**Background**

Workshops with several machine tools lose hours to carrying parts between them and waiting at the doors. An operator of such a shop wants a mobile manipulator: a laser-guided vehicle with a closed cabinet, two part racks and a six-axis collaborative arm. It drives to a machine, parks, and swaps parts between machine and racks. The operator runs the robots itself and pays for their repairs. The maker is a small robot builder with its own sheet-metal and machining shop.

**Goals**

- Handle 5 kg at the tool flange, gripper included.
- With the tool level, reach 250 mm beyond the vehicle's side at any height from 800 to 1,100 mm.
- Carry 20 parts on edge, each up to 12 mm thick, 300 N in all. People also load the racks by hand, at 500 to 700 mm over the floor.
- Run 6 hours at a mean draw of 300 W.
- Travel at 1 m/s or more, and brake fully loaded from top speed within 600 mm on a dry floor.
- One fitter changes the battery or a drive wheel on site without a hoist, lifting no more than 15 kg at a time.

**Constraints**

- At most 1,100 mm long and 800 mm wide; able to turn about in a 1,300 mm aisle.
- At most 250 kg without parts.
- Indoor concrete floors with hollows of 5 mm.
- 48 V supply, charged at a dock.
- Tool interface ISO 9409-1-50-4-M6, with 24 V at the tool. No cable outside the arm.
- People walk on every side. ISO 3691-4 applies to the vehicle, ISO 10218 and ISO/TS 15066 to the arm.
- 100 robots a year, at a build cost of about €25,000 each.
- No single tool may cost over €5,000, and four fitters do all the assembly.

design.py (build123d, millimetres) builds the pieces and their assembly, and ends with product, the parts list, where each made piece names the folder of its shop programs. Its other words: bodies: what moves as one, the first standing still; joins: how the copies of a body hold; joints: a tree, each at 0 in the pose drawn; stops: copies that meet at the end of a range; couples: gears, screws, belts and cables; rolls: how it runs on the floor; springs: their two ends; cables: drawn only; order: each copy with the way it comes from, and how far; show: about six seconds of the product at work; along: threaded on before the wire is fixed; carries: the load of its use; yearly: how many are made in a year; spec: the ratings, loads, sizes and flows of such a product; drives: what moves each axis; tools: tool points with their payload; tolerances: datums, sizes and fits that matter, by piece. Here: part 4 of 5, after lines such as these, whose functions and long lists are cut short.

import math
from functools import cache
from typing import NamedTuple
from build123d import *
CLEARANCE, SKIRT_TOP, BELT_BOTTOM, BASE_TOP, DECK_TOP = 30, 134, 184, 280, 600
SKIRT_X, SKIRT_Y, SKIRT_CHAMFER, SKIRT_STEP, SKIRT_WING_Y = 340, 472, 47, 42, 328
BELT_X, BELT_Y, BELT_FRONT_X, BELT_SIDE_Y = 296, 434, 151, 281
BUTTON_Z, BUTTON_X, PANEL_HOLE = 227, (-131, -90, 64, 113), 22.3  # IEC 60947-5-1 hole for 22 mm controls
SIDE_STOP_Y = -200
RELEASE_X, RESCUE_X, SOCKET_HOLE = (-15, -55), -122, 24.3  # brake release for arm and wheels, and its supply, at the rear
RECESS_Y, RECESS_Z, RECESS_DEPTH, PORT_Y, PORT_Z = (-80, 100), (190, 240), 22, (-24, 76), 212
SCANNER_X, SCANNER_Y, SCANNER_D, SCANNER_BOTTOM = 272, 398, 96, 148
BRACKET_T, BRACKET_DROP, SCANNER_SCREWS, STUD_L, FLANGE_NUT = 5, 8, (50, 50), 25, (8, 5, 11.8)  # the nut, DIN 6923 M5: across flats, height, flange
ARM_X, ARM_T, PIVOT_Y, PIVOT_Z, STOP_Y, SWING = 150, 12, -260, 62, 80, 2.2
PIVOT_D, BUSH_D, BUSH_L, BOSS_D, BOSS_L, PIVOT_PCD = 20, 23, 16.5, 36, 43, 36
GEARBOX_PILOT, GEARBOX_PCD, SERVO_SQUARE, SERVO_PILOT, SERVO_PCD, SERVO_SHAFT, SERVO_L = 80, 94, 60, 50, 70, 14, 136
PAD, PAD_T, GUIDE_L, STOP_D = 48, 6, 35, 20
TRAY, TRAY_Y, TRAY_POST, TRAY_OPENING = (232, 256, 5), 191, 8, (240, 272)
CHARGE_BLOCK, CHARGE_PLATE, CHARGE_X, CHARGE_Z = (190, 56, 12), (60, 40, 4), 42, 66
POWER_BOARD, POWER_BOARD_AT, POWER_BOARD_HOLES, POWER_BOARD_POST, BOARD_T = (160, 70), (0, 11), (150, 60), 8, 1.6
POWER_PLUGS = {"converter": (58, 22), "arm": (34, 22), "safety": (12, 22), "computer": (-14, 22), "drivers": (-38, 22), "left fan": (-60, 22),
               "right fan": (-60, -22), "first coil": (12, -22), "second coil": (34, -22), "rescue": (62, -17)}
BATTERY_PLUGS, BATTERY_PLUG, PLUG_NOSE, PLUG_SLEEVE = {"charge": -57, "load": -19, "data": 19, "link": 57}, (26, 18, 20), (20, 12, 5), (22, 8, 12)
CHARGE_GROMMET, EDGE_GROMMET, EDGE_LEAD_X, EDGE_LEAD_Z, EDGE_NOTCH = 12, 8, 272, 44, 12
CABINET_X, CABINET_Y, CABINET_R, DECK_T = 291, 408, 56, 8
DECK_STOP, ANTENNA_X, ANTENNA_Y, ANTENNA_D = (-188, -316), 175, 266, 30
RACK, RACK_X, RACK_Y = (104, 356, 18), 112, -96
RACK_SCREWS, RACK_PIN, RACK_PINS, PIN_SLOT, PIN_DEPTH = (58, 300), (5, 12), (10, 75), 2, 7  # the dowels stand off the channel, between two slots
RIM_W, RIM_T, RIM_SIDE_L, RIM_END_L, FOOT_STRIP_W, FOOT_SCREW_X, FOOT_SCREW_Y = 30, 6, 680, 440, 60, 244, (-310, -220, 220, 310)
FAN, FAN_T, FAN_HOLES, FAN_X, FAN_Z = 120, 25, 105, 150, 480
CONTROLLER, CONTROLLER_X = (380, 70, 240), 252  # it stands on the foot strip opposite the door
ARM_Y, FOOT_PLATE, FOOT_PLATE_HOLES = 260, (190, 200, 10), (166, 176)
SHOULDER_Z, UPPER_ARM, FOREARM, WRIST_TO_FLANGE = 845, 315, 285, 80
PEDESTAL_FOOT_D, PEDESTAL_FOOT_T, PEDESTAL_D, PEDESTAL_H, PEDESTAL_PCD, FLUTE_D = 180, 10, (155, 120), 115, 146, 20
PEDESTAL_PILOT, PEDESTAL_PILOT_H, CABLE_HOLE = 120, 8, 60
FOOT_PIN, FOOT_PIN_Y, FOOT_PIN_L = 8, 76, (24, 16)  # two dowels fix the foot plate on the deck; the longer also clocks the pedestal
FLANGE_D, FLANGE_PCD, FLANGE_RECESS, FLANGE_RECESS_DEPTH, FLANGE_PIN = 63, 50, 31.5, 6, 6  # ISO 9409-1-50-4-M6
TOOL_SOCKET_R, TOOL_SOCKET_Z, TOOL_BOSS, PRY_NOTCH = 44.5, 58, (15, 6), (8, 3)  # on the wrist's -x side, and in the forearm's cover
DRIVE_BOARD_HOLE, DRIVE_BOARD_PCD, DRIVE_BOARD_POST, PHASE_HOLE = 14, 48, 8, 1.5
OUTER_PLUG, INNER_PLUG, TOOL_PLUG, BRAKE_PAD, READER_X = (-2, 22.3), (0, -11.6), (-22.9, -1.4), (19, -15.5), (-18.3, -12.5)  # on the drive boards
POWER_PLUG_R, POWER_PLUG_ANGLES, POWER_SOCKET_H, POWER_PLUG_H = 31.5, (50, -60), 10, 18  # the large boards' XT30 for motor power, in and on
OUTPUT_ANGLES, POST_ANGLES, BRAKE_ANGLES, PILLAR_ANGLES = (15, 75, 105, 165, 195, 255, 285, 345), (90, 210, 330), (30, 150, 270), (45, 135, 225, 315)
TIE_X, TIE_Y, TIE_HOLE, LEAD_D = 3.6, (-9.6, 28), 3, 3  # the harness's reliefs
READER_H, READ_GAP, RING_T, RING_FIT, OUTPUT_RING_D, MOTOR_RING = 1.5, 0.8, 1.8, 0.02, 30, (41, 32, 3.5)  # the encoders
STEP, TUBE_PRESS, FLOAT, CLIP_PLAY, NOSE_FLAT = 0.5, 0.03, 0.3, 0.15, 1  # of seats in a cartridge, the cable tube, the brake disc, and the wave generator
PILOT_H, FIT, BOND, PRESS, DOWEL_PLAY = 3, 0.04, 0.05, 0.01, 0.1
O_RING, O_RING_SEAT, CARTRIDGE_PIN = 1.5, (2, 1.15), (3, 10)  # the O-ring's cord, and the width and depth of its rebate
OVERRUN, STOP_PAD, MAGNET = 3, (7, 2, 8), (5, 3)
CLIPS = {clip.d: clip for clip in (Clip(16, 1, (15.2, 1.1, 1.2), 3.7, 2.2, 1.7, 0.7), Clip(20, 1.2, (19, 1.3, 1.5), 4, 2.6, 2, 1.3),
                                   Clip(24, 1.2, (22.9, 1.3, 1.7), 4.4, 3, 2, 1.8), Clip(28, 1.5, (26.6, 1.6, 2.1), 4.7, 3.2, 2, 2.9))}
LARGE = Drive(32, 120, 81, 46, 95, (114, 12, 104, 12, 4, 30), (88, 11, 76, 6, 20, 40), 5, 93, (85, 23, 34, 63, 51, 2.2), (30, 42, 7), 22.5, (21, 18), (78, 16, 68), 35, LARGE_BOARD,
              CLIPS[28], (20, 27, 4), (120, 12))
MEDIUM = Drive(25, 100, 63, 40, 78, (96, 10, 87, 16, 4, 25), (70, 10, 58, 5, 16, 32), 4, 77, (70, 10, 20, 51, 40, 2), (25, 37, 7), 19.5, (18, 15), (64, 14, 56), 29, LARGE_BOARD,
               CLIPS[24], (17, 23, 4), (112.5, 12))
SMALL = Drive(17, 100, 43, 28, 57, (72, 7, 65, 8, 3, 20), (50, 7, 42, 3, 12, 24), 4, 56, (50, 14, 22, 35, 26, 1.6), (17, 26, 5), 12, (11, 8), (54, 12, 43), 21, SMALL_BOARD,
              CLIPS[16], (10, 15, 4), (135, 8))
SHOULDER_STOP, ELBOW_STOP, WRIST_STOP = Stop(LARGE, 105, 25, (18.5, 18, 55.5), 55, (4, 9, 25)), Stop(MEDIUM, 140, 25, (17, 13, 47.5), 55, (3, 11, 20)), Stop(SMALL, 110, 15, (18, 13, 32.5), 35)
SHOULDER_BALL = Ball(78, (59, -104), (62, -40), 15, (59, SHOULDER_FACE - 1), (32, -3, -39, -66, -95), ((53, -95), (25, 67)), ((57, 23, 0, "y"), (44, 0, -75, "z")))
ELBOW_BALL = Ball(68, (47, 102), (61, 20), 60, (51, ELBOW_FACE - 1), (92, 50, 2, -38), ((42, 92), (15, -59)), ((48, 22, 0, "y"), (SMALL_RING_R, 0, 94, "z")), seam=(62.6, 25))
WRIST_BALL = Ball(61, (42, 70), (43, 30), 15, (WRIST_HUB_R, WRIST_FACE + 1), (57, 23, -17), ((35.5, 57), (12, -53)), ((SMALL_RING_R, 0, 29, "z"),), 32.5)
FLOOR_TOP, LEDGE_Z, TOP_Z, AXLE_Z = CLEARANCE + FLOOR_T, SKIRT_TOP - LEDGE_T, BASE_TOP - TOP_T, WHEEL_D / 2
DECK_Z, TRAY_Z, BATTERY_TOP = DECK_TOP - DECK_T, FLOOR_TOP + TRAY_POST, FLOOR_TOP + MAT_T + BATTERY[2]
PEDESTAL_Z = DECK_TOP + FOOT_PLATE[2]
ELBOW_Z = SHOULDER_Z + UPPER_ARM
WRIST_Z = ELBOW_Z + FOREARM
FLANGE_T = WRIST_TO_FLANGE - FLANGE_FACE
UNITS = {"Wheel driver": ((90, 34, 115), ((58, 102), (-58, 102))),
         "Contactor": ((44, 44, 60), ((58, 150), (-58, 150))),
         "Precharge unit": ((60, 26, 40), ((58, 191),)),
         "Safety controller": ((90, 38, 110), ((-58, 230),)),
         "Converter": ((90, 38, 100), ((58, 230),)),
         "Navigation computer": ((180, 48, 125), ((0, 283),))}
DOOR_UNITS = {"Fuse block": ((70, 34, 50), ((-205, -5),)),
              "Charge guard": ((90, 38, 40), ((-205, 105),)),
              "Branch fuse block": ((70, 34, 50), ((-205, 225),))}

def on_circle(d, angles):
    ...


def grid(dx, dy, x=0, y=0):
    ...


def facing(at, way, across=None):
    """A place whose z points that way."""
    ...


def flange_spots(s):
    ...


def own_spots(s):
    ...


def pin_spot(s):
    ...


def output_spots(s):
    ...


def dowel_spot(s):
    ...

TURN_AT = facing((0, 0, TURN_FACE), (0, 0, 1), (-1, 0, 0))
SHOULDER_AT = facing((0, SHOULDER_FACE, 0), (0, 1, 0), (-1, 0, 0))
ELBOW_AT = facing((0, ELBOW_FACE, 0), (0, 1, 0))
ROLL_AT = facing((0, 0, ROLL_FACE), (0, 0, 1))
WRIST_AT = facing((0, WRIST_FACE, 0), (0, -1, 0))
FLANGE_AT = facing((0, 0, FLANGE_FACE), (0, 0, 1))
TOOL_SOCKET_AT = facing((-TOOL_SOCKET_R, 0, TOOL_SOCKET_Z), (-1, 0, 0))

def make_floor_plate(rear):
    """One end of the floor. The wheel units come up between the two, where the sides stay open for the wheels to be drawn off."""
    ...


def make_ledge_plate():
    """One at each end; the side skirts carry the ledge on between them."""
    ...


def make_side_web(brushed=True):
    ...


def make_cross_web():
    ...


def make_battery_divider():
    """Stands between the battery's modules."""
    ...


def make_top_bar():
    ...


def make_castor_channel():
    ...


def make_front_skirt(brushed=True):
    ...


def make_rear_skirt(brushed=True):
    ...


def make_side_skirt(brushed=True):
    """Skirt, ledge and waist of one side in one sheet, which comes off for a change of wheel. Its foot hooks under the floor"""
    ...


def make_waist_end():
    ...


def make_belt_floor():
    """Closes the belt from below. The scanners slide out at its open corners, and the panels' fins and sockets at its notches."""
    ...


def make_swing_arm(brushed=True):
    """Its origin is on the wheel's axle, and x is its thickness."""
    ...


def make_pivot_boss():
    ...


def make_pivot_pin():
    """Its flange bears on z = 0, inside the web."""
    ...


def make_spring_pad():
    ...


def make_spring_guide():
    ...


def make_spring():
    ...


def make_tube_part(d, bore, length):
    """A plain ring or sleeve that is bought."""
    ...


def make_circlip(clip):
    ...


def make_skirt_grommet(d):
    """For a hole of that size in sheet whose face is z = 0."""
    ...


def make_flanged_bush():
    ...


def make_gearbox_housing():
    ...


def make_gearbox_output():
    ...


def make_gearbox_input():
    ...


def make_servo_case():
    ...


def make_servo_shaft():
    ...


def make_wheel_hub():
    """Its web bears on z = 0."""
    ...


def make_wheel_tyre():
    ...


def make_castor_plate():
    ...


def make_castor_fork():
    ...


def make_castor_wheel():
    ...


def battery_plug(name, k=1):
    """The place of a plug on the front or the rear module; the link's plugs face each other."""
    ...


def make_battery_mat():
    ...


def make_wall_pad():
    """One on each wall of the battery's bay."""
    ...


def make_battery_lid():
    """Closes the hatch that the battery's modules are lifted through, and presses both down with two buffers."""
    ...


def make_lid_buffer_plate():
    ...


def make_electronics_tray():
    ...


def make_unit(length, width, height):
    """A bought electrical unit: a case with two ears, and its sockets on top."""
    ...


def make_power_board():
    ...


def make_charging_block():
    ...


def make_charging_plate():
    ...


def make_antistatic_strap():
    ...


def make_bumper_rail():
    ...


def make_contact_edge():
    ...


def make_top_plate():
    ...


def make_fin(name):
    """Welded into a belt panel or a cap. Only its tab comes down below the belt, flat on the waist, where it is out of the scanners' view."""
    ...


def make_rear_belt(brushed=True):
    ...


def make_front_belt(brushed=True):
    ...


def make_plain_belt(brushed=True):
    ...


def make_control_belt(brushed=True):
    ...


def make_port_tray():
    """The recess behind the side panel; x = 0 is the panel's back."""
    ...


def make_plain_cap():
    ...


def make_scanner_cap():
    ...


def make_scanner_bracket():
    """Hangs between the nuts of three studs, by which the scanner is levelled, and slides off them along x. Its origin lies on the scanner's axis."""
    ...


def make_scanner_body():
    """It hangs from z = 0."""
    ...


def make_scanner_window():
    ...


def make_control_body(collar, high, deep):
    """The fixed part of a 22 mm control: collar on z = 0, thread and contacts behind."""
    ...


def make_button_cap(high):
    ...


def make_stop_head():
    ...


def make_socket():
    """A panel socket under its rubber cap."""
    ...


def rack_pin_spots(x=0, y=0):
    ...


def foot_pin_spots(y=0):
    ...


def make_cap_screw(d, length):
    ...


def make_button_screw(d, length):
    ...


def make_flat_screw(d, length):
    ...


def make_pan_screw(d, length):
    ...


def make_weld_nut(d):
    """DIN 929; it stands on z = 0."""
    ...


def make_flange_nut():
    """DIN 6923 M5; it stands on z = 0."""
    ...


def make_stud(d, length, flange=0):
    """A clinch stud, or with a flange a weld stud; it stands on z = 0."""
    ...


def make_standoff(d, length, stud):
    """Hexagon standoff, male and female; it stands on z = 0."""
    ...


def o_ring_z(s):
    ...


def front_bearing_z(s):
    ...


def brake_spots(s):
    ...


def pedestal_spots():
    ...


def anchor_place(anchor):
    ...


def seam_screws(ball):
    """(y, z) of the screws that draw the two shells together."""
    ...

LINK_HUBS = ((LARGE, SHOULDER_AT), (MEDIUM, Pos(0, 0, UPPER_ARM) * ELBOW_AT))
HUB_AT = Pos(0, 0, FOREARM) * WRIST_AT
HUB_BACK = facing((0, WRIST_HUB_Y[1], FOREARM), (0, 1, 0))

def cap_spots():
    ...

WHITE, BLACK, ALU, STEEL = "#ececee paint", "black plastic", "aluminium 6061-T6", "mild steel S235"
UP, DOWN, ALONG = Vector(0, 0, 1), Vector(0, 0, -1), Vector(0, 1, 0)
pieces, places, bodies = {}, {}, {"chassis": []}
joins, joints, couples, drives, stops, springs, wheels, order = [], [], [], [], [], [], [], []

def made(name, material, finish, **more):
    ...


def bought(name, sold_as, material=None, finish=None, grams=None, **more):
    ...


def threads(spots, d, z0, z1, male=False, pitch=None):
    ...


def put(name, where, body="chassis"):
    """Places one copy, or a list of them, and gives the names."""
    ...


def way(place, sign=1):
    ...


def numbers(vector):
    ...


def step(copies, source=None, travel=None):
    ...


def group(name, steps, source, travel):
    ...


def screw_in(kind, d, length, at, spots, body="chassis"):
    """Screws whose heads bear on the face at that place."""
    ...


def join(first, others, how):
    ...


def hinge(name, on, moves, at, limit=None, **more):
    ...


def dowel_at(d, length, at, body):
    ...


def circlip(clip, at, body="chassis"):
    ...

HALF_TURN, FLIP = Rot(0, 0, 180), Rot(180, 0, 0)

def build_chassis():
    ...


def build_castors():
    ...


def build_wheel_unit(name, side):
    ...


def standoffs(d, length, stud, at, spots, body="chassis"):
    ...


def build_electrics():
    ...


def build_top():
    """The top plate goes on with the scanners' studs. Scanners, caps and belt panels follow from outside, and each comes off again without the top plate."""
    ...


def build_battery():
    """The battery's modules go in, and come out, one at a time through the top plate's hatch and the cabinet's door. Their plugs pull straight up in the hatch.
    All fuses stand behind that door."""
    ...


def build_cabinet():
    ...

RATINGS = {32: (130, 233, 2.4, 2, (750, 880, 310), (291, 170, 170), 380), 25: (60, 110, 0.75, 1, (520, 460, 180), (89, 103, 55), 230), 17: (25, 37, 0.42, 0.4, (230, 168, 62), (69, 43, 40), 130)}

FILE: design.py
def cartridge(name, s, at, fixed, turning, speed, stop, ties):
    """Builds a joint's cartridge on the bench, and screws it into its seat. fixed: the body that holds it; turning: the body on its output;
    ties: where on its board the harness is tied."""
    n, rotor, out = s.size, name + " rotor", way(at)
    rated, peak, torque, holding, grams, motor_grams, brake_grams = RATINGS[n]
    reducer = f"strain wave reducer, flat hollow unit {n}, {s.ratio} to 1, with crossed roller output bearing"
    motor = f"frameless servo motor {s.motor[0]} x {s.motor[1]}, 48 V, {torque} N m, bore {s.motor[4]}"
    brake = f"spring-applied brake {holding} N m, 24 V 8 W, hollow, {s.brake[0]} x {s.brake[1]}"
    bearing = "deep groove ball bearing {} x {} x {}, 68 series, sealed".format(*s.bearing)
    thin = "deep groove ball bearing {} x {} x {}, 67 series, shielded".format(*s.tube_bearing)
    bought(f"Reducer housing {n}", reducer, "alloy steel", "grey steel", grams[0])
    bought(f"Reducer output {n}", reducer, "bearing steel", "bright steel", grams[1], threads=threads(output_spots(s), s.output[3], 0, 0.5 - s.output[1]))
    bought(f"Wave generator {n}", reducer, "alloy steel", "bright steel", grams[2])
    bought(f"Reducer seal {n}", reducer, "rubber NBR", "black rubber", 1)
    bought(f"Stator {n}", motor, "laminated silicon steel", "steel", motor_grams[0])
    bought(f"Stator windings {n}", motor, "copper, potted", "copper", motor_grams[1])
    bought(f"Motor rotor {n}", motor, "steel ring with neodymium magnets", "nickel", motor_grams[2])
    bought(f"Brake body {n}", brake, STEEL, "zinc steel", round(brake_grams * 0.9), threads=threads(on_circle(DRIVE_BOARD_PCD, POST_ANGLES), 2.5, s.brake_back, s.brake_back + 6.8))
    bought(f"Brake disc {n}", brake, "steel hub with linings", "black linings", round(brake_grams * 0.1))
    for ring, share in (("outer", 0.62), ("inner", 0.38)):
        bought(f"Bearing {ring} ring {n}", bearing, "bearing steel", "bright steel", round({30: 26, 25: 22, 17: 8}[s.bearing[0]] * share, 1))
        bought(f"Tube bearing {ring} ring {n}", thin, "bearing steel", "bright steel", round({20: 5.7, 17: 4, 10: 1.9}[s.tube_bearing[0]] * share, 1))
    bought(f"Wave washer {n}", f"wave spring washer for bearings of {s.bearing[1]} outside, 0.7 fitted, 2 free", "spring steel", "blackened steel", 0.8)
    bought(f"O-ring {n}", f"ORING {s.plate_d - 2 * O_RING_SEAT[0]}x{O_RING}")
    bought("Motor encoder ring", "magnetic encoder ring {} x {} x {}, incremental, 2560 steps".format(*MOTOR_RING), "steel", "blackened steel", 14)
    bought(f"Output encoder ring {n}", f"magnetic encoder ring {OUTPUT_RING_D}, on a ground cup hub for a shaft of {s.tube_bearing[0]}, bore {s.tube[1]}, absolute 19 bit", "steel", "blackened steel", {32: 6, 25: 7, 17: 9}[n])
    bought("Encoder reader", "magnetic encoder read head 4 x 4, 3.3 V, SPI", "epoxy", BLACK, 0.1)
    bought("Lead bush", "nylon bush 5 x 3.4 x 5", "pa6", "white plastic", 0.1)
    bought("Harness tie", "cable tie 2.5 x 100, nylon, 80 N", "pa66", "white plastic", 0.3, flexible=True)
    for part, material, finish in (("Motor housing", ALU, "aluminium"), ("Cable tube", ALU, "aluminium"), *((part, "steel C45", "bright steel") for part in ("Bearing plate", "Rotor shaft", "Encoder hub"))):
        made(f"{part} {n}", material, finish)
    part = lambda piece, body, z=0: put(f"{piece} {n}", at * Pos(0, 0, z), body)
    housing, plate, o_ring = part("Motor housing", fixed), part("Bearing plate", fixed), part("O-ring", fixed, o_ring_z(s))
    stator, shaft, magnets = [part("Stator", fixed), part("Stator windings", fixed)], part("Rotor shaft", rotor), part("Motor rotor", rotor)
    front, rear = ([part("Bearing outer ring", fixed, z), part("Bearing inner ring", rotor, z)] for z in (front_bearing_z(s), s.back))
    gears = [part("Reducer housing", fixed), part("Reducer output", turning), part("Wave generator", rotor), part("Reducer seal", turning)]
    washer, brakes = part("Wave washer", fixed, s.back), [part("Brake body", fixed), part("Brake disc", rotor)]
    tube, hub, rings = part("Cable tube", turning), part("Encoder hub", rotor), [put("Motor encoder ring", at * Pos(0, 0, s.track), rotor), part("Output encoder ring", turning)]
    guide = [part("Tube bearing outer ring", rotor, s.tube_bearing_z), part("Tube bearing inner ring", turning, s.tube_bearing_z)]
    clip, pin = circlip(s.clip, at * Pos(0, 0, s.wave[0] - s.clip.depth + CLIP_PLAY), rotor), dowel_at(*CARTRIDGE_PIN, at * Pos(*pin_spot(s)[0], s.seat + 0.5), fixed)
    under = at * Pos(0, 0, s.board) * FLIP
    board, readers = put(s.card.name, under, fixed), put("Encoder reader", [under * Pos(x, 0) for x in READER_X], fixed)
    dowel, bush = dowel_at(s.output[3], 2 * s.output[3], at * Pos(*dowel_spot(s)[0], -s.output[3]), turning), put("Lead bush", at * Pos(s.lead_r, 0, s.back), fixed)
    ties = put("Harness tie", [under * Pos(0, y) for y in ties], fixed)
    posts = on_circle(DRIVE_BOARD_PCD, [-a for a in POST_ANGLES])
    join(housing, [stator[0], bush], "glue")
    join(board, ties, "tie")  # the ties really go on with the harness, once the joint is mounted
    join(shaft, magnets, "glue")
    # The encoder rings sit against their faces with a medium-strength retaining compound; they and the hub draw off for a change of brake or bearing
    join(hub, rings[0], "glue")
    join(tube, rings[1], "glue")
    join(shaft, [front[1], rear[1], gears[2], hub], "press")
    join(shaft, clip, "snap")
    join(plate, [front[0], gears[0]], "press")
    join(hub, guide[0], "press")
    join(tube, gears[1], "press")
    join(gears[1], dowel, "press")  # m6 in H7, both drawn at their nominal size
    join(housing, pin, "press")  # likewise
    join(board, readers, "solder")
    rotor_steps = [step(shaft), step(magnets, out, 50), *group(f"{name} plate", [step(plate), step(front, -out, 12)], out, 25), step(gears[2], out, 15), step(clip, out, 8)]
    # Tube and dowel are pressed into the loose reducer, on a hollow anvil inside its flexspline; the hub is pressed on while the shaft's nose is still bare, and stands on the anvil
    reducer_steps = [step([*gears[:2], gears[3]]), step(tube, out, round(10 - s.tube_end)), step(dowel, out, 10)]
    steps = [step(housing), step(pin, out, 12), step(bush, -out, 10), step(stator, out, 45), *group(f"{name} shaft", rotor_steps, out, 100), step(rear, -out, 30),
             step(washer, -out, 25), step(brakes, -out, 25), screw_in("Cap screw", 3, 12, at * Pos(0, 0, s.back - 8) * FLIP, [(x, -y) for x, y in brake_spots(s)], fixed),
             *group(f"{name} hub", [step(hub), step(guide, out, 10), step(rings[0], -out, 5)], -out, 10), step(o_ring, out, 15),
             *group(f"{name} reducer", reducer_steps, out, round(s.wave[0] - s.tube_end + 5)), screw_in("Cap screw", 3, s.own_screws[1], at * Pos(0, 0, s.own_heads), own_spots(s), fixed),
             step(rings[1], -out, 10), standoffs(2.5, DRIVE_BOARD_POST, 6, at * Pos(0, 0, s.brake_back) * FLIP, posts, fixed),
             *group(f"{name} board", [step(board), step(readers, out, 5), *({"put": [tie], "in_place": "tied"} for tie in ties)], -out, 10), screw_in("Pan screw", 2.5, 5, under * Pos(0, 0, BOARD_T), posts, fixed)]
    hinge(rotor, fixed, rotor, at)
    couples.append({"follows": rotor, "drive": name, "ratio": -s.ratio, "between": [gears[2], gears[1]], "unit": True})
    drives.append({"joint": name, "by": [stator[0], magnets], "rated": rated, "peak": peak, "speed": speed, "brake": True})
    flange = at * Pos(0, 0, s.flange[1] - s.length)
    return [*group(f"{name} cartridge", steps, out, round(s.seat - s.board + 25)),
            screw_in("Cap screw", s.flange[4], s.flange[5], flange, [p for p in flange_spots(s) if not stop or p not in stop.screws], fixed), *(stop_steps(stop, flange, fixed) if stop else [])]


def stop_steps(stop, flange, body):
    s, top = stop.drive, flange * Pos(0, 0, stop.height)
    made(f"Stop sector {s.size}", ALU, "aluminium")
    bought("Stop pad", "self-adhesive polyurethane buffer 8 x 7 x 2", "rubber", "black rubber", 0.1)
    sector = put(f"Stop sector {s.size}", flange, body)
    pads = put("Stop pad", [top * Rot(0, 0, 270 + k * stop.half) * Pos(sum(stop.radii) / 2, k * STOP_PAD[1] / 2) for k in (-1, 1)], body)
    join(sector, pads, "glue")
    return [*group(sector.lower(), [step(sector), step(pads, way(flange), 10)], way(flange), 40), screw_in("Cap screw", s.flange[4], stop.screw_l, top, stop.screws, body)]


def lug_steps(stop, at):
    name, under = f"Stop lug {stop.drive.size}", at * Pos(0, 0, -stop.lug[1])
    made(name, ALU, "aluminium")
    return [step(put(name, under, "upper link"), way(at, -1), 10), screw_in("Cap screw", 4, stop.lug_fixing[2], under * FLIP, [(x, -y) for x, y in stop.lug_screws], "upper link")]


def output_screws(s, at, body):
    return screw_in("Cap screw", s.output[3], s.output[4], at * Pos(0, 0, s.grip), output_spots(s), body)


def shells(name, ball, at, body, fittings=()):
    right = put(f"{name} shell right", at, body)
    first = group(right.lower(), [step(right), *fittings], Vector(-1, 0, 0), 90) if fittings else [step(right, Vector(-1, 0, 0), 90)]
    return [*first, *(screw_in("Cap screw", 3, 8, at * anchor_place(a) * Pos(0, 0, 3), [(0, 0)], body) for a in ball.anchors),
            step(put(f"{name} shell left", at, body), Vector(1, 0, 0), 90), screw_in("Tapping screw", 2.9, 13, at * facing((-4, 0, 0), (-1, 0, 0)), [(y, -z) for y, z in seam_screws(ball)], body)]


def tool_socket():
    bought("Tool socket", "circular socket M8, 8 pins, 30 V 1.5 A, with lead, for the tool's 24 V and bus", "brass", "nickel", 4, threads=threads([(0, 0)], 8, 0, -9, True, 0.75))
    bought("Tool socket nut", "fixing ring M8 x 0.75", "brass", "nickel", 1, threads=threads([(0, 0)], 8, 0, 2.5, False, 0.75))
    at = WRIST * TOOL_SOCKET_AT
    return [step(put("Tool socket", at, "wrist"), way(at), 15), step(put("Tool socket nut", at * Pos(0, 0, -TOOL_BOSS[1]) * FLIP, "wrist"), way(at, -1), 10)]


def harness_strap(at, body, brake):
    bought("Harness strap", "cable tie 2.5 x 250, nylon, 80 N", "pa66", "white plastic", 0.6, flexible=True)
    strap = put("Harness strap", at * Pos(0, 0, (SMALL.back + SMALL.brake_back) / 2), body)
    join(brake, strap, "tie")
    return {"put": [strap], "in_place": "tied"}


def forearm_cover(seat):
    bought("Magnet", "neodymium disc magnet {} x {}, N42".format(*MAGNET), "neodymium", "nickel", 0.4)
    spots = on_circle(SMALL.output[2], PILLAR_ANGLES)
    screws = screw_in("Cap screw", 3, 6, seat * Pos(0, 0, SMALL.grip), spots, "forearm")
    lid, magnets = put("Forearm cover", ELBOW, "forearm"), put("Magnet", [seat * Pos(*p, SMALL.grip + 3) for p in spots], "forearm")
    join(lid, magnets, "glue")
    for magnet, screw in zip(magnets, screws["put"]):
        join(magnet, screw, "magnet")
    return [screws, *group("forearm cover", [step(lid), step(magnets, DOWN, 10)], UP, 90)]


def cover(name, s, at, seat, body):
    return [step(put(name, at, body), way(seat), 90), {**screw_in("Cap screw", 3, 8, seat * Pos(0, 0, s.grip + 3), on_circle(s.output[2], PILLAR_ANGLES), body), "travel": 90}]


SHOULDER, ELBOW, WRIST = (Pos(0, ARM_Y, z) for z in (SHOULDER_Z, ELBOW_Z, WRIST_Z))
# name, cartridge, its place, the body that holds it, the body on its output, range, degrees a second
AXES = (("base turn", LARGE, SHOULDER * TURN_AT, "chassis", "shoulder", 170, 90),
        ("shoulder", LARGE, SHOULDER * SHOULDER_AT, "shoulder", "upper link", SHOULDER_STOP.swing, 90),
        ("elbow", MEDIUM, ELBOW * ELBOW_AT, "elbow", "upper link", ELBOW_STOP.swing, 120),
        ("forearm roll", SMALL, ELBOW * ROLL_AT, "elbow", "forearm", 170, 180),
        ("wrist pitch", SMALL, WRIST * WRIST_AT, "forearm", "wrist", WRIST_STOP.swing, 180),
        ("flange roll", SMALL, WRIST * FLANGE_AT, "wrist", "flange", 180, 180))


def build_arm():
    chain = ("chassis", "shoulder", "upper link", "elbow", "forearm", "wrist", "flange")
    for (name, _, at, fixed, _, limit, _), on, moves in zip(AXES, chain, chain[1:]):
        hinge(name, on, moves, at if fixed == on else at * FLIP, limit)
    turn, lift, bend, roll, pitch, spin = (cartridge(name, s, at, fixed, turning, speed, stop, TIE_Y[:s.card.ties] if turning != "flange" else ())
                                           for (name, s, at, fixed, turning, _, speed), stop in zip(AXES, (None, SHOULDER_STOP, ELBOW_STOP, None, WRIST_STOP, None)))
    a1, a2, a3, a4, a5, a6 = (axis[2] for axis in AXES)
    foot, trim, cap = Pos(0, ARM_Y, PEDESTAL_Z), put("Trim ring", Pos(0, ARM_Y, PEDESTAL_Z + PEDESTAL_H)), ELBOW * HUB_BACK
    join(trim, "Reducer housing 32-1", "glue")
    plate = put("Foot plate", Pos(0, ARM_Y, DECK_TOP))
    pins = [dowel_at(FOOT_PIN, length, Pos(*p, DECK_Z), "chassis") for p, length in zip(foot_pin_spots(ARM_Y), FOOT_PIN_L)]
    for held_by in ("Deck-1", plate):
        join(held_by, pins, "press")  # m6 in H7, all drawn at their nominal size
    order.extend([step(plate, UP, 20), screw_in("Countersunk screw", 6, 16, foot, grid(*FOOT_PLATE_HOLES)), step(pins, UP, 22),
                  step(put("Pedestal", foot), UP, 20), screw_in("Cap screw", 8, 45, foot * Pos(0, 0, PEDESTAL_FOOT_T), pedestal_spots()), *turn, step(trim, UP, 50),
                  step(put("Shoulder housing", SHOULDER, "shoulder"), UP, 20), output_screws(LARGE, a1, "shoulder"), *lift,
                  *group("link with lugs", [step(put("Upper link", SHOULDER, "upper link")), *lug_steps(SHOULDER_STOP, a2), *lug_steps(ELBOW_STOP, a3)], ALONG, 25), output_screws(LARGE, a2, "upper link"),
                  *group("elbow module", [step(put("Elbow housing", ELBOW, "elbow")), *bend, *roll], -ALONG, 20), output_screws(MEDIUM, a3, "upper link"),
                  step(put("Forearm", ELBOW, "forearm"), UP, 40), output_screws(SMALL, a4, "forearm"), *forearm_cover(a4), *pitch, harness_strap(a5, "forearm", "Brake body 17-2"),
                  step(put("Wrist housing", WRIST, "wrist"), -ALONG, 25), output_screws(SMALL, a5, "wrist"), *spin, harness_strap(a6, "wrist", "Brake body 17-3"),
                  step(put("Tool flange", a6, "flange"), UP, 20), output_screws(SMALL, a6, "flange"),
                  *shells("Shoulder", SHOULDER_BALL, SHOULDER, "shoulder"), *shells("Elbow", ELBOW_BALL, ELBOW, "elbow"), *shells("Wrist", WRIST_BALL, WRIST, "wrist", tool_socket()),
                  *cover("Shoulder hub cover", LARGE, SHOULDER, a2, "upper link"), *cover("Elbow hub cover", MEDIUM, SHOULDER, a3, "upper link"),
                  step(put("Wrist cap", cap, "forearm"), ALONG, 20), screw_in("Cap screw", 3, 8, cap * Pos(0, 0, 3), cap_spots(), "forearm")])


build_chassis()
build_castors()
build_wheel_unit("left", 1)
build_wheel_unit("right", -1)
build_electrics()
build_top()
build_battery()
build_cabinet()
build_arm()

# Sizes that are held closer than the process usually gives
tolerances = {"Tool flange": {"general": "ISO 2768-mK", "datums": [[FLANGE_D / 2 - 2, 0, 0], [0, 0, 2]],
                              "features": [{"at": [0, 0, FLANGE_T - 3], "d": FLANGE_RECESS, "size": "H7"}, {"at": [FLANGE_PCD / 2, 0, FLANGE_T - 3], "d": FLANGE_PIN, "size": "H7", "position": 0.05}]}}


def held(name, *features, **more):
    tolerances.setdefault(name, {"general": "ISO 2768-mK", "features": [], **more})["features"] += features


def fit(z, d, size, at=Location(), **more):
    """A round face on the z axis of that place."""
    return {"at": numbers((at * Pos(0, 0, z)).position), "d": round(d, 3), "size": size, **more}


def level(r, z, by, y=0):
    return {"at": numbers((-r, y, z)), "place": by}


for s in (LARGE, MEDIUM, SMALL):
    n, rear, stack, ground, flange = s.size, (s.back + s.floor) / 2, s.stack_top - s.motor[1] / 2, [-0.004, 0.004], s.flange[0] / 2 - 1
    race, seat = s.bearing[1] - PRESS, front_bearing_z(s) + s.bearing[2]
    held(f"Motor housing {n}", fit(rear, s.bearing[1], "H7", position=0.03, ra=0.8), fit(s.joint_face - 2, s.plate_d, "H7"), fit(stack, s.motor[0] + BOND, "H7", position=0.03),
         fit(s.seat - 5, s.barrel_d, "h7", position=0.03), level(s.barrel_d / 2 - 3, s.back, 0.05), level(flange, s.seat, 0.05), fit(s.seat + 2, CARTRIDGE_PIN[0], "H7", Pos(*pin_spot(s)[0]), position=0.05),
         datums=[[-flange, 0, s.joint_face], [0, s.plate_d / 2, s.joint_face - 2]])
    held(f"Bearing plate {n}", fit(1 - s.length, s.plate_d + PRESS, [-0.005, 0.005], ra=0.4), fit(seat - 2, race, ground, position=0.01, ra=0.4), fit(s.joint_face - 1, s.plate_d - FIT / 2, "h6", position=0.02),
         level(flange, s.joint_face, 0.03), level(race / 2 - 0.7, seat, 0.05), level(s.plate_d / 2 - 1, o_ring_z(s) - O_RING_SEAT[1] / 2, 0.05),
         datums=[[-flange, 0, -s.length], [0, (s.plate_d + PRESS) / 2, 1 - s.length]])
    held(f"Rotor shaft {n}", fit(seat - 2, s.seat_d, ground, ra=0.4), fit(rear, s.seat_d, ground, position=0.01, ra=0.4), fit(s.wave[1] + 2, s.nose_d, ground, position=0.01, ra=0.4),
         fit(s.shaft_end + 2, s.stub_d, ground, position=0.01, ra=0.4), fit(stack, s.motor[4] - FIT, "h7", position=0.03), level(s.shaft_bore / 2 + 1, s.shaft_end, 0.05),
         level(s.clip.d / 2 - 0.2, s.wave[0] - s.clip.groove[2], 0.05), datums=[[-s.seat_d / 2 - 0.7, 0, front_bearing_z(s)], [-s.seat_d / 2, 0, seat - 2]])
    held(f"Encoder hub {n}", fit(s.shaft_end + 2, s.stub_d - PRESS, "JS6"), fit(s.tube_bearing_z + 2, s.tube_bearing[1] - PRESS, "JS6", position=0.02),
         fit(s.hub_back + 0.7, MOTOR_RING[1] - RING_FIT, "js7", position=0.03), level(MOTOR_RING[1] / 2 + 1, s.track + MOTOR_RING[2], 0.05),
         datums=[[0.3 - s.stub_d / 2, 0, s.shaft_end], [(PRESS - s.stub_d) / 2, 0, s.shaft_end + 2]])
    held(f"Cable tube {n}", fit(-3, s.tube[0] + STEP, "js7"), fit(s.tube_bearing_z + 2, s.journal_d, "js6", position=0.03), level(s.tube[1] / 2 + 0.3, s.tube_end, 0.05))
for name, s, at in (("Pedestal", LARGE, Pos(0, 0, SHOULDER_Z - PEDESTAL_Z) * TURN_AT), ("Shoulder housing", LARGE, SHOULDER_AT), ("Elbow housing", MEDIUM, ELBOW_AT),
                    ("Elbow housing", SMALL, ROLL_AT), ("Forearm", SMALL, HUB_AT), ("Wrist housing", SMALL, FLANGE_AT)):
    held(name, fit(s.seat - 3, s.barrel_d + FIT, "H7", at))
for name, s, at in (("Shoulder housing", LARGE, TURN_AT), *(("Upper link", *hub) for hub in LINK_HUBS), ("Forearm", SMALL, ROLL_AT), ("Wrist housing", SMALL, WRIST_AT), ("Tool flange", SMALL, Location())):
    held(name, fit(2, s.output[5] + FIT, "H7", at))
held("Pedestal", fit(-PEDESTAL_PILOT_H / 2, PEDESTAL_PILOT, "h7"), *(level(k * (FOOT_PIN + FIT) / 2, PIN_DEPTH / 2, 0.02, FOOT_PIN_Y) for k in (-1, 1)))
held("Foot plate", fit(FOOT_PLATE[2] / 2, PEDESTAL_PILOT + FIT, "H8"), *(fit(FOOT_PLATE[2] / 2, FOOT_PIN, "H7", Pos(*p)) for p in foot_pin_spots()))
held("Deck", *(fit(-DECK_T / 2, FOOT_PIN, "H7", Pos(*p)) for p in foot_pin_spots(ARM_Y)),
     *(fit(-DECK_T / 2, RACK_PIN[0], "H7", Pos(*p)) for x in (-RACK_X, RACK_X) for p in rack_pin_spots(x, RACK_Y)))
tolerances["together"] = [["Deck", "Foot plate"]]


# ======== Cables

def cable(d, colour, *corners, body="chassis"):
    """A cable along straight runs, bent round each corner. A body's name among the corners holds for those that follow it."""
    spots = []
    for corner in corners:
        if isinstance(corner, str):
            body = corner
        else:
            spots.append((body, Vector(corner)))
    runs = [b - a for (_, a), (_, b) in zip(spots, spots[1:])]
    ways = [run.normalized() for run in runs]
    turns = [0, *(math.tan(math.radians(a.get_angle(b)) / 2) for a, b in zip(ways, ways[1:])), 0]
    room = [(run.length - 0.1) / max(a + b, 0.001) for run, a, b in zip(runs, turns, turns[1:])]
    through = [(*spots[0], ways[0])]
    for k, (on, here) in enumerate(spots[1:-1]):
        radius, before, after = min(4.5 * d, room[k], room[k + 1]), ways[k], ways[k + 1]
        reach = radius * turns[k + 1]
        if reach < 0.5:
            through.append((on, here, (before + after).normalized()))
        else:
            crown = here + (after - before).normalized() * (math.hypot(radius, reach) - radius)
            through += [(on, here - before * reach, before), (on, crown, (before + after).normalized()), (on, here + after * reach, after)]
    through.append((*spots[-1], ways[-1]))
    return {"d": d, "finish": colour + " rubber", "through": [[on, numbers(at), numbers(heading)] for on, at, heading in through]}


def socket(name, along=0, across=0, k=0):
    """A socket on top of a unit."""
    if name in DOOR_UNITS:
        (_, _, height), ((x, y),) = DOOR_UNITS[name]
        return x + across, y + along, BASE_TOP + height
    (_, _, height), spots = UNITS[name]
    return spots[k][0] + along, spots[k][1] + across, TRAY_Z + TRAY[2] + height


def controller(along, across=0):
    return CONTROLLER_X + across, along, BASE_TOP + RIM_T + CONTROLLER[2]


def plug(name):
    return POWER_BOARD_AT[0] + POWER_PLUGS[name][0], POWER_BOARD_AT[1] + POWER_PLUGS[name][1], BASE_TOP + POWER_BOARD_POST + BOARD_T + 9


def down(end, z):
    """The last two corners of a cable that comes down from that height."""
    return (*end[:2], z), end


def jumper(d, colour, start, end, z, *past):
    """Up from one socket, along at that height, and down to another."""
    return cable(d, colour, *down(start, z)[::-1], *((*p, z) for p in past), *down(end, z))


def on_battery(name, across=0, k=1, out=0):
    """Where a lead leaves a plug of the front or the rear module, or so far beyond."""
    return tuple((battery_plug(name, k) * Pos(across, BATTERY_PLUG[1] / 2 + PLUG_SLEEVE[1] + out, BATTERY_PLUG[2] - 1 - PLUG_SLEEVE[2] / 2)).position)


def to_battery(name, across):
    return on_battery(name, across, out=36), on_battery(name, across)


def to_controller(d, colour, start, z, lane, along):
    """Between the posts of the frame, and up behind the arm's controller."""
    high = controller(0)[2] + 34
    return cable(d, colour, *down(start, z)[::-1], (110, lane, z), (CONTROLLER_X + along, lane, z), (CONTROLLER_X + along, lane, high), *down(controller(170, along), high))


def base_cables():
    fuses, branches, guard, precharge, converter, computer, safety = (lambda *at, name=name: socket(name, *at) for name in (
        "Fuse block", "Branch fuse block", "Charge guard", "Precharge unit", "Converter", "Navigation computer", "Safety controller"))
    contactor, driver = (lambda k, *at, name=name: socket(name, *at, k=k) for name in ("Contactor", "Wheel driver"))
    button = lambda k, x, y: ((BUTTON_X[k], 36 - BELT_Y, BUTTON_Z), (BUTTON_X[k], y, BUTTON_Z), (x, y, BUTTON_Z))  # on to a lane outside the battery's bay
    plate = lambda side: ((side * CHARGE_X, SKIRT_Y + CHARGE_BLOCK[2], CHARGE_Z), (side * CHARGE_X, 430, CHARGE_Z), (side * 160, 360, CHARGE_Z), (side * 160, 262, CHARGE_Z), (side * 175, 262, 228))
    risen = lambda x, y, z, end: ((x, y, on_battery("load")[2]), (x, y, z), *down(end, z))
    level = lambda z, end, *past: (*((*p, z) for p in past), *down(end, z))
    supply = [cable(8, "red", *to_battery("load", 5)[::-1], *risen(-66, 82, 400, fuses(0, 0))),
              cable(8, "black", *to_battery("load", -5)[::-1], *risen(-88, 80, 388, fuses(-13, 0))),
              jumper(8, "red", fuses(13, 0), contactor(1, -10), 432), jumper(8, "red", contactor(1, 10), contactor(0, -10), 142),
              jumper(8, "red", contactor(0, 10), branches(14, 0), 372), jumper(8, "black", fuses(26, 0), branches(-26, 0), 368),
              jumper(3, "red", precharge(-10), contactor(0, -10, 12), 124), jumper(3, "red", precharge(10), contactor(0, 10, 12), 124),
              jumper(5, "red", branches(-4, 5), driver(0, 30, 6), 352, (-105, 222)), jumper(5, "black", branches(4, 5), driver(0, 37, 6), 360, (-105, 230)),
              jumper(5, "red", branches(-18, 5), driver(1, -30, 6), 352, (-105, 205)), jumper(5, "black", branches(-11, 5), driver(1, -22, 6), 360, (-105, 212)),
              to_controller(6, "red", branches(26, 5), 400, 252, 20), to_controller(6, "black", branches(26, -5), 410, 245, 10),
              jumper(4, "red", fuses(-26, 0), converter(14, 0), 445),
              *(cable(d, colour, on_battery("link", x, 0), on_battery("link", -x)) for d, colour, x in ((6, "red", -3), (6, "black", 4), (3, "violet", 9)))]
    control = [jumper(5, "orange", converter(-10, 0), plug("converter"), 325), jumper(4, "orange", plug("computer"), computer(-30, -10), 330),
               jumper(5, "orange", plug("safety"), safety(36, -9), 322), jumper(4, "orange", plug("arm"), controller(plug("arm")[1]), 555),
               jumper(4, "orange", plug("drivers"), driver(1, 12, -6), 318), jumper(4, "orange", driver(1, 37, 5), driver(0, -37, 5), 180),
               jumper(3, "orange", plug("first coil"), contactor(1, 0, -12), 335), jumper(3, "orange", plug("second coil"), contactor(0, 0, -12), 335),
               cable(5, "orange", (RESCUE_X, BELT_Y - 24, BUTTON_Z), (RESCUE_X, 350, BUTTON_Z), (-105, 310, BUTTON_Z), *level(340, plug("rescue"), (-105, 310), (20, 200)))]
    charge = [cable(6, "black", *plate(1), (122, 262, 228), (122, 20, 228), (-40, 20, 228), *to_battery("charge", 5)), cable(6, "red", *plate(-1), (-108, 262, 228), *level(345, guard(28), (-108, 255), (-108, 133))),
              cable(6, "red", *level(345, guard(5), (-112, 110))[::-1], (-112, 110, 228), (-112, 20, 228), *to_battery("charge", -5))]
    both = []
    for k, (side, name) in enumerate(((1, "left"), (-1, "right"))):
        motor, fan = (side * (ARM_X - 100), AXLE_Z + SERVO_SQUARE / 2 + 12), (side * FAN_X, CABINET_Y - 14)
        both += [cable(d, colour, f"{name} swing arm", (motor[0] + side * x, y, motor[1]), (motor[0] + side * x, y, 150), "chassis", (motor[0] + side * x, y - 12, 212), *down(driver(k, side * (x - 8), -4), 212))
                 for d, colour, x, y in ((6, "orange", 10, -8), (4, "green", 0, 8))]
        both += [cable(3, "orange", (*fan, FAN_Z - FAN / 2), *level(314 + 8 * k, plug(name + " fan"), fan, (side * 110, fan[1]))),
                 cable(3, "black", (side * ANTENNA_X, ANTENNA_Y, DECK_TOP - 18), *level(345, computer(side * 56, 6), (side * ANTENNA_X, ANTENNA_Y))),
                 cable(4, "blue", (BELT_X - RECESS_DEPTH - 24, PORT_Y[k], PORT_Z), (225, PORT_Y[k], PORT_Z), *level(243, computer(72 + 8 * k, -8), (170, 50 * k - 10), (100 + 8 * k, 50 * k - 10), (104 + 8 * k, 240))),
                 cable(3, "grey", *button(2 + k, 152 + 6 * k, -352 - 8 * k), (152 + 6 * k, 100, BUTTON_Z), *level(251, computer(40 + 8 * k, -8), (152 + 6 * k, 200 + 8 * k), (110, 200 + 8 * k))),
                 cable(3, "yellow", (RELEASE_X[k], BELT_Y - 36, BUTTON_Z), *level(BUTTON_Z, safety(0 - 12 * k, 10), (RELEASE_X[k], 340))),
                 jumper(3, "yellow", contactor(k, 0, 12), safety(30 - 40 * k, -10), 175),
                 jumper(4, "yellow", safety(24 - 50 * k, -9), driver(k, side * -20, 6), 190),
                 jumper(3, "green", safety(18 - 50 * k, -3), driver(k, side * -28, 6), 200)]
    rear, front = (SCANNER_X - 42, SCANNER_Y), (42 - SCANNER_X, -SCANNER_Y)
    stop_chain = [cable(4, "yellow", (BELT_X - 47, SIDE_STOP_Y, BUTTON_Z), (165, SIDE_STOP_Y, BUTTON_Z), (165, 158, BUTTON_Z), *level(236, safety(34, -2), (135, 158), (20, 205))),
                  cable(4, "yellow", (*DECK_STOP, DECK_TOP - 47), (*DECK_STOP, 305), (-183, -60, 305), *level(305, safety(-10, -2), (-110, -20), (-100, 110))),
                  cable(3, "yellow", (-EDGE_LEAD_X, -SKIRT_Y - 4.6, EDGE_LEAD_Z), (-EDGE_LEAD_X, -456, EDGE_LEAD_Z), (-170, -456, EDGE_LEAD_Z), (-170, -312, 60), *level(246, safety(-37, -8), (-170, -312), (-170, 170))),
                  cable(3, "yellow", *button(1, -152, -352), *level(238, safety(2, -2), (-152, 160))),
                  cable(5, "yellow", (*rear, 225), (30, rear[1], 225), *level(212, safety(20, 8), (10, 330))),
                  cable(5, "yellow", (*front, 240), *level(240, safety(-32, 6), (-190, front[1]), (-190, 236))),
                  jumper(3, "yellow", precharge(-20), safety(37, 4), 172), to_controller(4, "yellow", safety(10, 3), 390, 238, 0)]
    data = [cable(4, "blue", (*rear, 245), *level(245, computer(34, 10), (44, rear[1]))),
            cable(4, "blue", (*front, 225), (-200, front[1], 225), *level(240, computer(-78, -6), (-200, 280))),
            to_controller(4, "blue", computer(10, 0), 420, 240, -10),
            jumper(3, "violet", computer(14, -10), driver(0, -12, 6), 209), jumper(3, "violet", driver(0, -34, -5), driver(1, 37, -5), 182),
            cable(3, "violet", *level(222, computer(-4, 0), (4, 200))[::-1], *to_battery("data", -5)), jumper(3, "violet", computer(-40, 6), safety(-22, 9), 192),
            cable(3, "grey", *button(0, -160, -366), (-160, 0, 252), (-120, 0, 252), (-100, 0, 264), (24, 0, 264), *to_battery("data", 5))]
    return supply + control + charge + both + stop_chain + data


def arm_cables():
    """The harness has no jacket and no clamp inside a joint: its cores lie loose side by side, from the plug of one board to that of the next.
    So each twists over its whole free length: 450 or more in the three large joints, 330 in the forearm's roll, 200 in the wrist; none passes the flange.
    Motor power is red and black; logic supply, brake supply and bus are grey."""
    heavy, light = 2.6, 2.2
    near = lambda centre, x, y, z: (centre * Pos(x, y, z)).position
    aside = lambda way, x=0, y=0, z=0: [p if isinstance(p, str) else p + Vector(x, y, z) for p in way]

    def on_board(k, x, y, high):
        _, s, at, *_ = AXES[k]
        return (at * Pos(x, -y, s.board - BOARD_T - high)).position

    def bore(k):
        """From the board's hole to the output."""
        _, _, at, fixed, turning, *_ = AXES[k]
        return [fixed, on_board(k, 0, 1.5, -22), turning, near(at, 0, 0, -15), near(at, 0, 0, -5)]

    def back(way):
        """The same way from its other end."""
        spots = []
        for corner in way:
            if isinstance(corner, str):
                body = corner
            else:
                spots[:0] = [body, corner]
        return spots

    def inner(k):
        return [AXES[k][3], on_board(k, *INNER_PLUG, 2.2), on_board(k, 0, 1.5, 2.2)]

    def outer(k, reach):
        return [AXES[k][3], on_board(k, OUTER_PLUG[0] * (k > 3), OUTER_PLUG[1] + reach, 2.2), on_board(k, OUTER_PLUG[0] * (k > 3), OUTER_PLUG[1], 2.2)]

    def power(k, onward, pole, rise=9):
        """Out of one pole of a power plug."""
        (x, y), = on_circle(2 * POWER_PLUG_R, [POWER_PLUG_ANGLES[onward] + pole * math.degrees(2.5 / POWER_PLUG_R)])
        return [AXES[k][3], on_board(k, x, y, POWER_SOCKET_H), on_board(k, x, y, POWER_PLUG_H + rise)]

    def feed(n, x, y):
        """From the controller to the hole in the deck."""
        high = controller(0)[2] + 14 + 3 * n
        return [*down(controller(100 + 8 * n, -15), high)[::-1], (190, 215 + 4 * n, high), (x, ARM_Y + y, high), (x, ARM_Y + y, DECK_TOP + 2)]

    link = [near(SHOULDER, 0, 114, 0), near(SHOULDER, 0, 154, 228), near(ELBOW, 0, 112, 0)]
    coil = [near(SHOULDER, x, -3 - 2 * n, z) for n, (x, z) in enumerate(on_circle(116, range(315, 600, 45)))]  # a loose turn round the shoulder's motor
    harness = [cable(heavy, "grey", *feed(2, 0, 22), (0, ARM_Y + 46, DECK_TOP + 22), *outer(0, 24)),
               cable(heavy, "grey", *inner(0), *bore(0), near(SHOULDER, 0, 0, -57), *coil, near(SHOULDER, -16, -26, -52), *outer(1, 26)),
               cable(heavy, "grey", *inner(1), *bore(1), *link, *back(inner(2) + bore(2)))]
    for pole, colour in ((1, "red"), (-1, "black")):
        x = 3 * pole
        harness += [cable(heavy, colour, *feed(3.5 + pole / 2, x - 15, 16 + 2 * pole), *back(power(0, 0, pole, 12))),
                    cable(heavy, colour, *feed(0.5 + pole / 2, x, 1.5), *aside(bore(0), x), near(SHOULDER, x, 0, -60), near(SHOULDER, x + 6, -38, -52), near(SHOULDER, x - 2, -61, -20 - 3 * pole), *back(power(1, 0, pole))),
                    cable(heavy, colour, *power(1, 1, pole, 9.5 + 1.5 * pole), *aside([on_board(1, 0, 1.5, POWER_PLUG_H + 9.5 + 1.5 * pole), *bore(1), *link, *back(bore(2)), on_board(2, 0, 1.5, POWER_PLUG_H + 11 - 2 * pole)], x),
                          *back(power(2, 0, -pole, 11 - 2 * pole)))]
    round_brake = [near(WRIST, x, y, 13) for x, y in on_circle(76, (45, 0, -45))]
    for n, colour in ((1, "red"), (0, "black"), (-1, "grey")):
        x, hug = light * n, SMALL.barrel_d / 2 + 1.6 - OUTER_PLUG[1]
        harness += [cable(light, colour, *aside([*back(outer(2, 13.7)), near(ELBOW, 0, -41, 36), *outer(3, 18.7)], x)),
                    cable(light, colour, *aside([*inner(3), *bore(3), near(ELBOW, 0, 0, 147), near(ELBOW, 0, 102, 198), near(WRIST, OUTER_PLUG[0], 102, -OUTER_PLUG[1] - hug), *outer(4, hug)], x)),
                    cable(light, colour, *aside(inner(4) + bore(4), x), near(WRIST, x, 34, -x), *aside(round_brake, z=-1.2 * x), near(WRIST, OUTER_PLUG[0] + x, -OUTER_PLUG[1] - hug - 1, 15 - x), *aside(outer(5, hug), x))]
    lead = near(WRIST, 10.3 - TOOL_SOCKET_R, 17, TOOL_SOCKET_Z)
    harness.append(cable(2, "orange", lead - Vector(0, 13, 0), lead, lead - Vector(0, 0, 87), on_board(5, *TOOL_PLUG, 16.4), on_board(5, *TOOL_PLUG, 6), body="wrist"))
    for k, (_, s, at, fixed, *_) in enumerate(AXES):
        pad = s.card.phase_spots[1]
        harness += [cable(LEAD_D, "orange", near(at, s.lead_r, 0, s.floor + 1), near(at, s.lead_r, 0, s.back - 3), near(at, max(pad[0], s.lead_r - 1.4), 0, s.brake_back), on_board(k, *pad, -BOARD_T), body=fixed),
                    cable(1.5, "grey", near(at, BRAKE_PAD[0], -BRAKE_PAD[1], s.brake_back), on_board(k, *BRAKE_PAD, -BOARD_T), body=fixed)]
    return harness

# Rails
#   48 V, 80 A fuse: both battery modules - fuse block - two contactors in series - branch fuse block - each wheel driver (15 A, 30 peak;
#     fuse 20 A) and the arm controller (25 A; fuse 30 A), in red, with black returns. The first contactor closes on no load; the precharge
#     unit, across the second, then fills the drives' capacitors with 2.5 A before that one closes. The converter is fed ahead of them.
#   Charge, 20 A: plates - charge guard - battery. The guard's diode keeps the plates dead while the robot is off its dock.
#   24 V, 10 A, never switched by a stop: converter, or the rescue socket if the battery is flat - power board - computer, safety
#     controller, fans, and the logic and brakes of the wheel drivers and the arm, in orange. The safety controller feeds the scanners,
#     the lamps and the coils. The rescue inlet takes the whole rail, 8.2 A: socket 16 A, fuse 15 A, and an ideal diode that loses 0.2 W.
#     On the power board, leads with unlike pins have unlike plugs: rescue inlet XT30, coils JST VH; Micro-Fit of 5 poles for the safety
#     controller, of 4 for the converter, and of 2 for the fused 24 V outlets, which all have one pin-out.
#   Arm, 48 V, from two fused outputs of its controller, in cores of 1.5 mm2 and XT30 plugs (20 A, 40 peak): base turn, 6 A and 11 peak,
#     fuse 15 A; shoulder and elbow, with all beyond, 17 A and 25 peak, fuse 20 A. From the elbow's board to the three small joints: 7 A and
#     10 peak, fuse 10 A, two cores of 0.5 mm2 and two contacts a pole.
#   Arm, 24 V: logic and tool, 1.5 A; brakes, 2 A, on a core of their own that only the controller's safe output feeds. They run with the
#     bus from board to board. Each board makes 12 V and 3.3 V from 48 V or 24 V, so it keeps its encoders and its bus through a stop.
#   Tool, 24 V, 1 A: a resettable fuse and an outlet on the last board, with the bus; no 48 V reaches the socket.
# Loads
#   Wheel motor with its brake: its driver, orange cable; its encoder: the same driver, and from there the safety controller, green.
#   Joint motor: the bridge on its drive board, orange leads; brake: that board's brake switch, grey leads; both encoders are read on the board.
#   Stop buttons, contact edge, start button and the scanners' safe outputs: safety controller, two channels, yellow. It picks the scanners'
#     fields by the wheels' speed, and reads from the arm controller that the arm is stowed, and its speed and force within their limits.
#   A scanner's stop: the motors ramp down and hold, watched for standstill; the contactors stay closed and the brakes take no energy.
#   A stop button or the edge: the same ramp; after 0.8 s both contactors, the wheel drivers' safe torque off and all brakes drop. The
#     contactors' mirror contacts (yellow) must both show open before the start button is obeyed.
#   Release buttons, held down: the safety controller keeps motor power off and lets the wheels' or the arm's brakes be lifted from 24 V;
#     the boards short the arm's windings, so that it sinks slowly.
#   Scanners' data, arm controller and panel sockets: computer, blue. Wheel drivers, battery and safety controller: its CAN, violet.
#   White buttons and antennas: computer. Power button: the battery's enable input. Fans: power board.
# A cable of several cores, or a group of loose ones, is drawn as one strand, without its plugs (but for the battery's) and without the ties that hold it to the
# chassis; the charge leads are soldered to the plates, and the arm harness's contacts go into their plugs after it is threaded
cables = base_cables() + arm_cables()

if __name__ == "__main__":
    assembly = Compound(children=[
        *[place * make_floor_plate(True) for place in places["Floor plate"]],  # Floor plate
        *[place * make_floor_plate(False) for place in places["Front floor plate"]],  # Front floor plate
        *[place * make_side_web() for place in places["Side web"]],  # Side web
        *[place * make_cross_web() for place in places["Cross web"]],  # Cross web
        *[place * make_battery_divider() for place in places["Battery divider"]],  # Battery divider
        *[place * make_top_bar() for place in places["Top bar"]],  # Top bar
        *[place * make_castor_channel() for place in places["Castor channel"]],  # Castor channel
        *[place * make_spring_pad() for place in places["Spring pad"]],  # Spring pad
        *[place * make_spring_guide() for place in places["Spring guide"]],  # Spring guide
        *[place * make_ledge_plate() for place in places["Ledge plate"]],  # Ledge plate
        *[place * make_rear_skirt() for place in places["Rear skirt"]],  # Rear skirt
        *[place * make_front_skirt() for place in places["Front skirt"]],  # Front skirt
        *[place * make_side_skirt() for place in places["Side skirt"]],  # Side skirt
        *[place * make_waist_end() for place in places["Waist end"]],  # Waist end
        *[place * make_belt_floor() for place in places["Belt floor"]],  # Belt floor
        *[place * make_weld_nut(8) for place in places["Weld nut M8"]],  # Weld nut M8
        *[place * make_weld_nut(4) for place in places["Weld nut M4"]],  # Weld nut M4
        *[place * make_skirt_grommet(CHARGE_GROMMET) for place in places["Skirt grommet 12"]],  # Skirt grommet 12
        *[place * make_skirt_grommet(EDGE_GROMMET) for place in places["Skirt grommet 8"]],  # Skirt grommet 8
        *[place * make_castor_plate() for place in places["Castor plate"]],  # Castor plate
        *[place * make_castor_fork() for place in places["Castor fork"]],  # Castor fork
        *[place * make_castor_wheel() for place in places["Castor wheel"]],  # Castor wheel
        *[place * make_cap_screw(8, 16) for place in places["Cap screw M8x16, thread lock"]],  # Cap screw M8x16, thread lock
        *[place * make_swing_arm() for place in places["Swing arm"]],  # Swing arm
        *[place * make_pivot_boss() for place in places["Pivot boss"]],  # Pivot boss
        *[place * make_flanged_bush() for place in places["Pivot bush"]],  # Pivot bush
        *[place * make_gearbox_housing() for place in places["Wheel gearbox housing"]],  # Wheel gearbox housing
        *[place * make_gearbox_output() for place in places["Wheel gearbox output"]],  # Wheel gearbox output
        *[place * make_gearbox_input() for place in places["Wheel gearbox input"]],  # Wheel gearbox input
        *[place * make_servo_case() for place in places["Wheel motor case"]],  # Wheel motor case
        *[place * make_servo_shaft() for place in places["Wheel motor shaft"]],  # Wheel motor shaft
        *[place * make_wheel_hub() for place in places["Drive wheel hub"]],  # Drive wheel hub
        *[place * make_wheel_tyre() for place in places["Drive wheel tyre"]],  # Drive wheel tyre
        *[place * make_spring() for place in places["Suspension spring"]],  # Suspension spring
        *[place * make_pivot_pin() for place in places["Pivot pin"]],  # Pivot pin
        *[place * make_circlip(CLIPS[PIVOT_D]) for place in places["Circlip 20"]],  # Circlip 20
        *[place * make_tube_part(STOP_D, 8.2, 12) for place in places["Stop buffer"]],  # Stop buffer
        *[place * make_cap_screw(6, 20) for place in places["Cap screw M6x20, thread lock"]],  # Cap screw M6x20, thread lock
        *[place * make_cap_screw(5, 16) for place in places["Cap screw M5x16, thread lock"]],  # Cap screw M5x16, thread lock
        *[place * make_cap_screw(6, 16) for place in places["Cap screw M6x16, thread lock"]],  # Cap screw M6x16, thread lock
        *[place * make_cap_screw(6, 12) for place in places["Cap screw M6x12, thread lock"]],  # Cap screw M6x12, thread lock
        *[place * make_cap_screw(8, 20) for place in places["Cap screw M8x20, thread lock"]],  # Cap screw M8x20, thread lock
        *[place * make_button_screw(6, 12) for place in places["Button screw M6x12, thread lock"]],  # Button screw M6x12, thread lock
        *[place * make_electronics_tray() for place in places["Electronics tray"]],  # Electronics tray
        *[place * make_standoff(3, 8, 6) for place in places["Standoff M3x8"]],  # Standoff M3x8
        *[place * make_power_board() for place in places["Power board"]],  # Power board
        *[place * make_pan_screw(3, 6) for place in places["Pan screw M3x6"]],  # Pan screw M3x6
        *[place * make_unit(*UNITS["Wheel driver"][0]) for place in places["Wheel driver"]],  # Wheel driver
        *[place * make_cap_screw(4, 8) for place in places["Cap screw M4x8, thread lock"]],  # Cap screw M4x8, thread lock
        *[place * make_unit(*UNITS["Contactor"][0]) for place in places["Contactor"]],  # Contactor
        *[place * make_unit(*UNITS["Precharge unit"][0]) for place in places["Precharge unit"]],  # Precharge unit
        *[place * make_unit(*UNITS["Safety controller"][0]) for place in places["Safety controller"]],  # Safety controller
        *[place * make_unit(*UNITS["Converter"][0]) for place in places["Converter"]],  # Converter
        *[place * make_unit(*UNITS["Navigation computer"][0]) for place in places["Navigation computer"]],  # Navigation computer
        *[place * make_bumper_rail() for place in places["Bumper rail"]],  # Bumper rail
        *[place * make_contact_edge() for place in places["Contact edge"]],  # Contact edge
        *[place * make_battery_mat() for place in places["Battery mat"]],  # Battery mat
        *[place * make_wall_pad() for place in places["Wall pad"]],  # Wall pad
        *[place * make_standoff(5, 8, 6) for place in places["Standoff M5x8"]],  # Standoff M5x8
        *[place * make_button_screw(5, 10) for place in places["Button screw M5x10, thread lock"]],  # Button screw M5x10, thread lock
        *[place * make_charging_block() for place in places["Charging block"]],  # Charging block
        *[place * make_cap_screw(4, 16) for place in places["Cap screw M4x16, thread lock"]],  # Cap screw M4x16, thread lock
        *[place * make_charging_plate() for place in places["Charging plate"]],  # Charging plate
        *[place * make_flat_screw(4, 12) for place in places["Countersunk screw M4x12"]],  # Countersunk screw M4x12
        *[place * make_button_screw(4, 8) for place in places["Button screw M4x8, thread lock"]],  # Button screw M4x8, thread lock
        *[place * make_antistatic_strap() for place in places["Antistatic strap"]],  # Antistatic strap
        *[place * make_button_screw(5, 8) for place in places["Button screw M5x8, thread lock"]],  # Button screw M5x8, thread lock
        *[place * make_front_belt() for place in places["Front belt"]],  # Front belt
        *[place * make_control_body(28, 2.5, 36) for place in places["Power button body"]],  # Power button body
        *[place * make_button_cap(3) for place in places["Power button head"]],  # Power button head
        *[place * make_tube_part(29, 22, 6) for place in places["Control nut"]],  # Control nut
        *[place * make_control_body(29, 10, 36) for place in places["Start button body"]],  # Start button body
        *[place * make_button_cap(12) for place in places["Start button head"]],  # Start button head
        *[place * make_control_body(29, 10, 36) for place in places["White button body"]],  # White button body
        *[place * make_button_cap(12) for place in places["White button head"]],  # White button head
        *[place * make_control_belt() for place in places["Control belt"]],  # Control belt
        *[place * make_control_body(29.5, 8, 47) for place in places["Stop button body"]],  # Stop button body
        *[place * make_stop_head() for place in places["Stop button head"]],  # Stop button head
        *[place * make_port_tray() for place in places["Port tray"]],  # Port tray
        *[place * make_socket() for place in places["Panel socket"]],  # Panel socket
        *[place * make_tube_part(30, 24, 4) for place in places["Socket nut"]],  # Socket nut
        *[place * make_socket() for place in places["Rescue socket"]],  # Rescue socket
        *[place * make_control_body(28, 2.5, 36) for place in places["Release button body"]],  # Release button body
        *[place * make_button_cap(3) for place in places["Release button head"]],  # Release button head
        *[place * make_top_plate() for place in places["Top plate"]],  # Top plate
        *[place * make_rear_belt() for place in places["Rear belt"]],  # Rear belt
        *[place * make_plain_belt() for place in places["Plain belt"]],  # Plain belt
        *[place * make_button_screw(4, 6) for place in places["Button screw M4x6, thread lock"]],  # Button screw M4x6, thread lock
        *[place * make_button_screw(4, 10) for place in places["Button screw M4x10, thread lock"]],  # Button screw M4x10, thread lock
        *[place * make_plain_cap() for place in places["Plain cap"]],  # Plain cap
        *[place * make_fin("End fin") for place in places["End fin"]],  # End fin
        *[place * make_fin("Side fin") for place in places["Side fin"]],  # Side fin
        *[place * make_fin("Cap end fin") for place in places["Cap end fin"]],  # Cap end fin
        *[place * make_fin("Cap side fin") for place in places["Cap side fin"]],  # Cap side fin
        *[place * make_scanner_cap() for place in places["Scanner cap"]],  # Scanner cap
        *[place * make_scanner_bracket() for place in places["Scanner bracket"]],  # Scanner bracket
        *[place * make_stud(5, STUD_L, 6.5) for place in places["Weld stud"]],  # Weld stud
        *[place * make_flange_nut() for place in places["Flange nut"]],  # Flange nut
        *[place * make_stud(4, 12) for place in places["Clinch stud"]],  # Clinch stud
        *[place * make_scanner_body() for place in places["Scanner body"]],  # Scanner body
        *[place * make_scanner_window() for place in places["Scanner window"]],  # Scanner window
        *[place * make_flat_screw(5, 12) for place in places["Countersunk screw M5x12"]],  # Countersunk screw M5x12
        *[place * make_battery_lid() for place in places["Battery lid"]],  # Battery lid
        *[place * make_lid_buffer_plate() for place in places["Lid buffer plate"]],  # Lid buffer plate
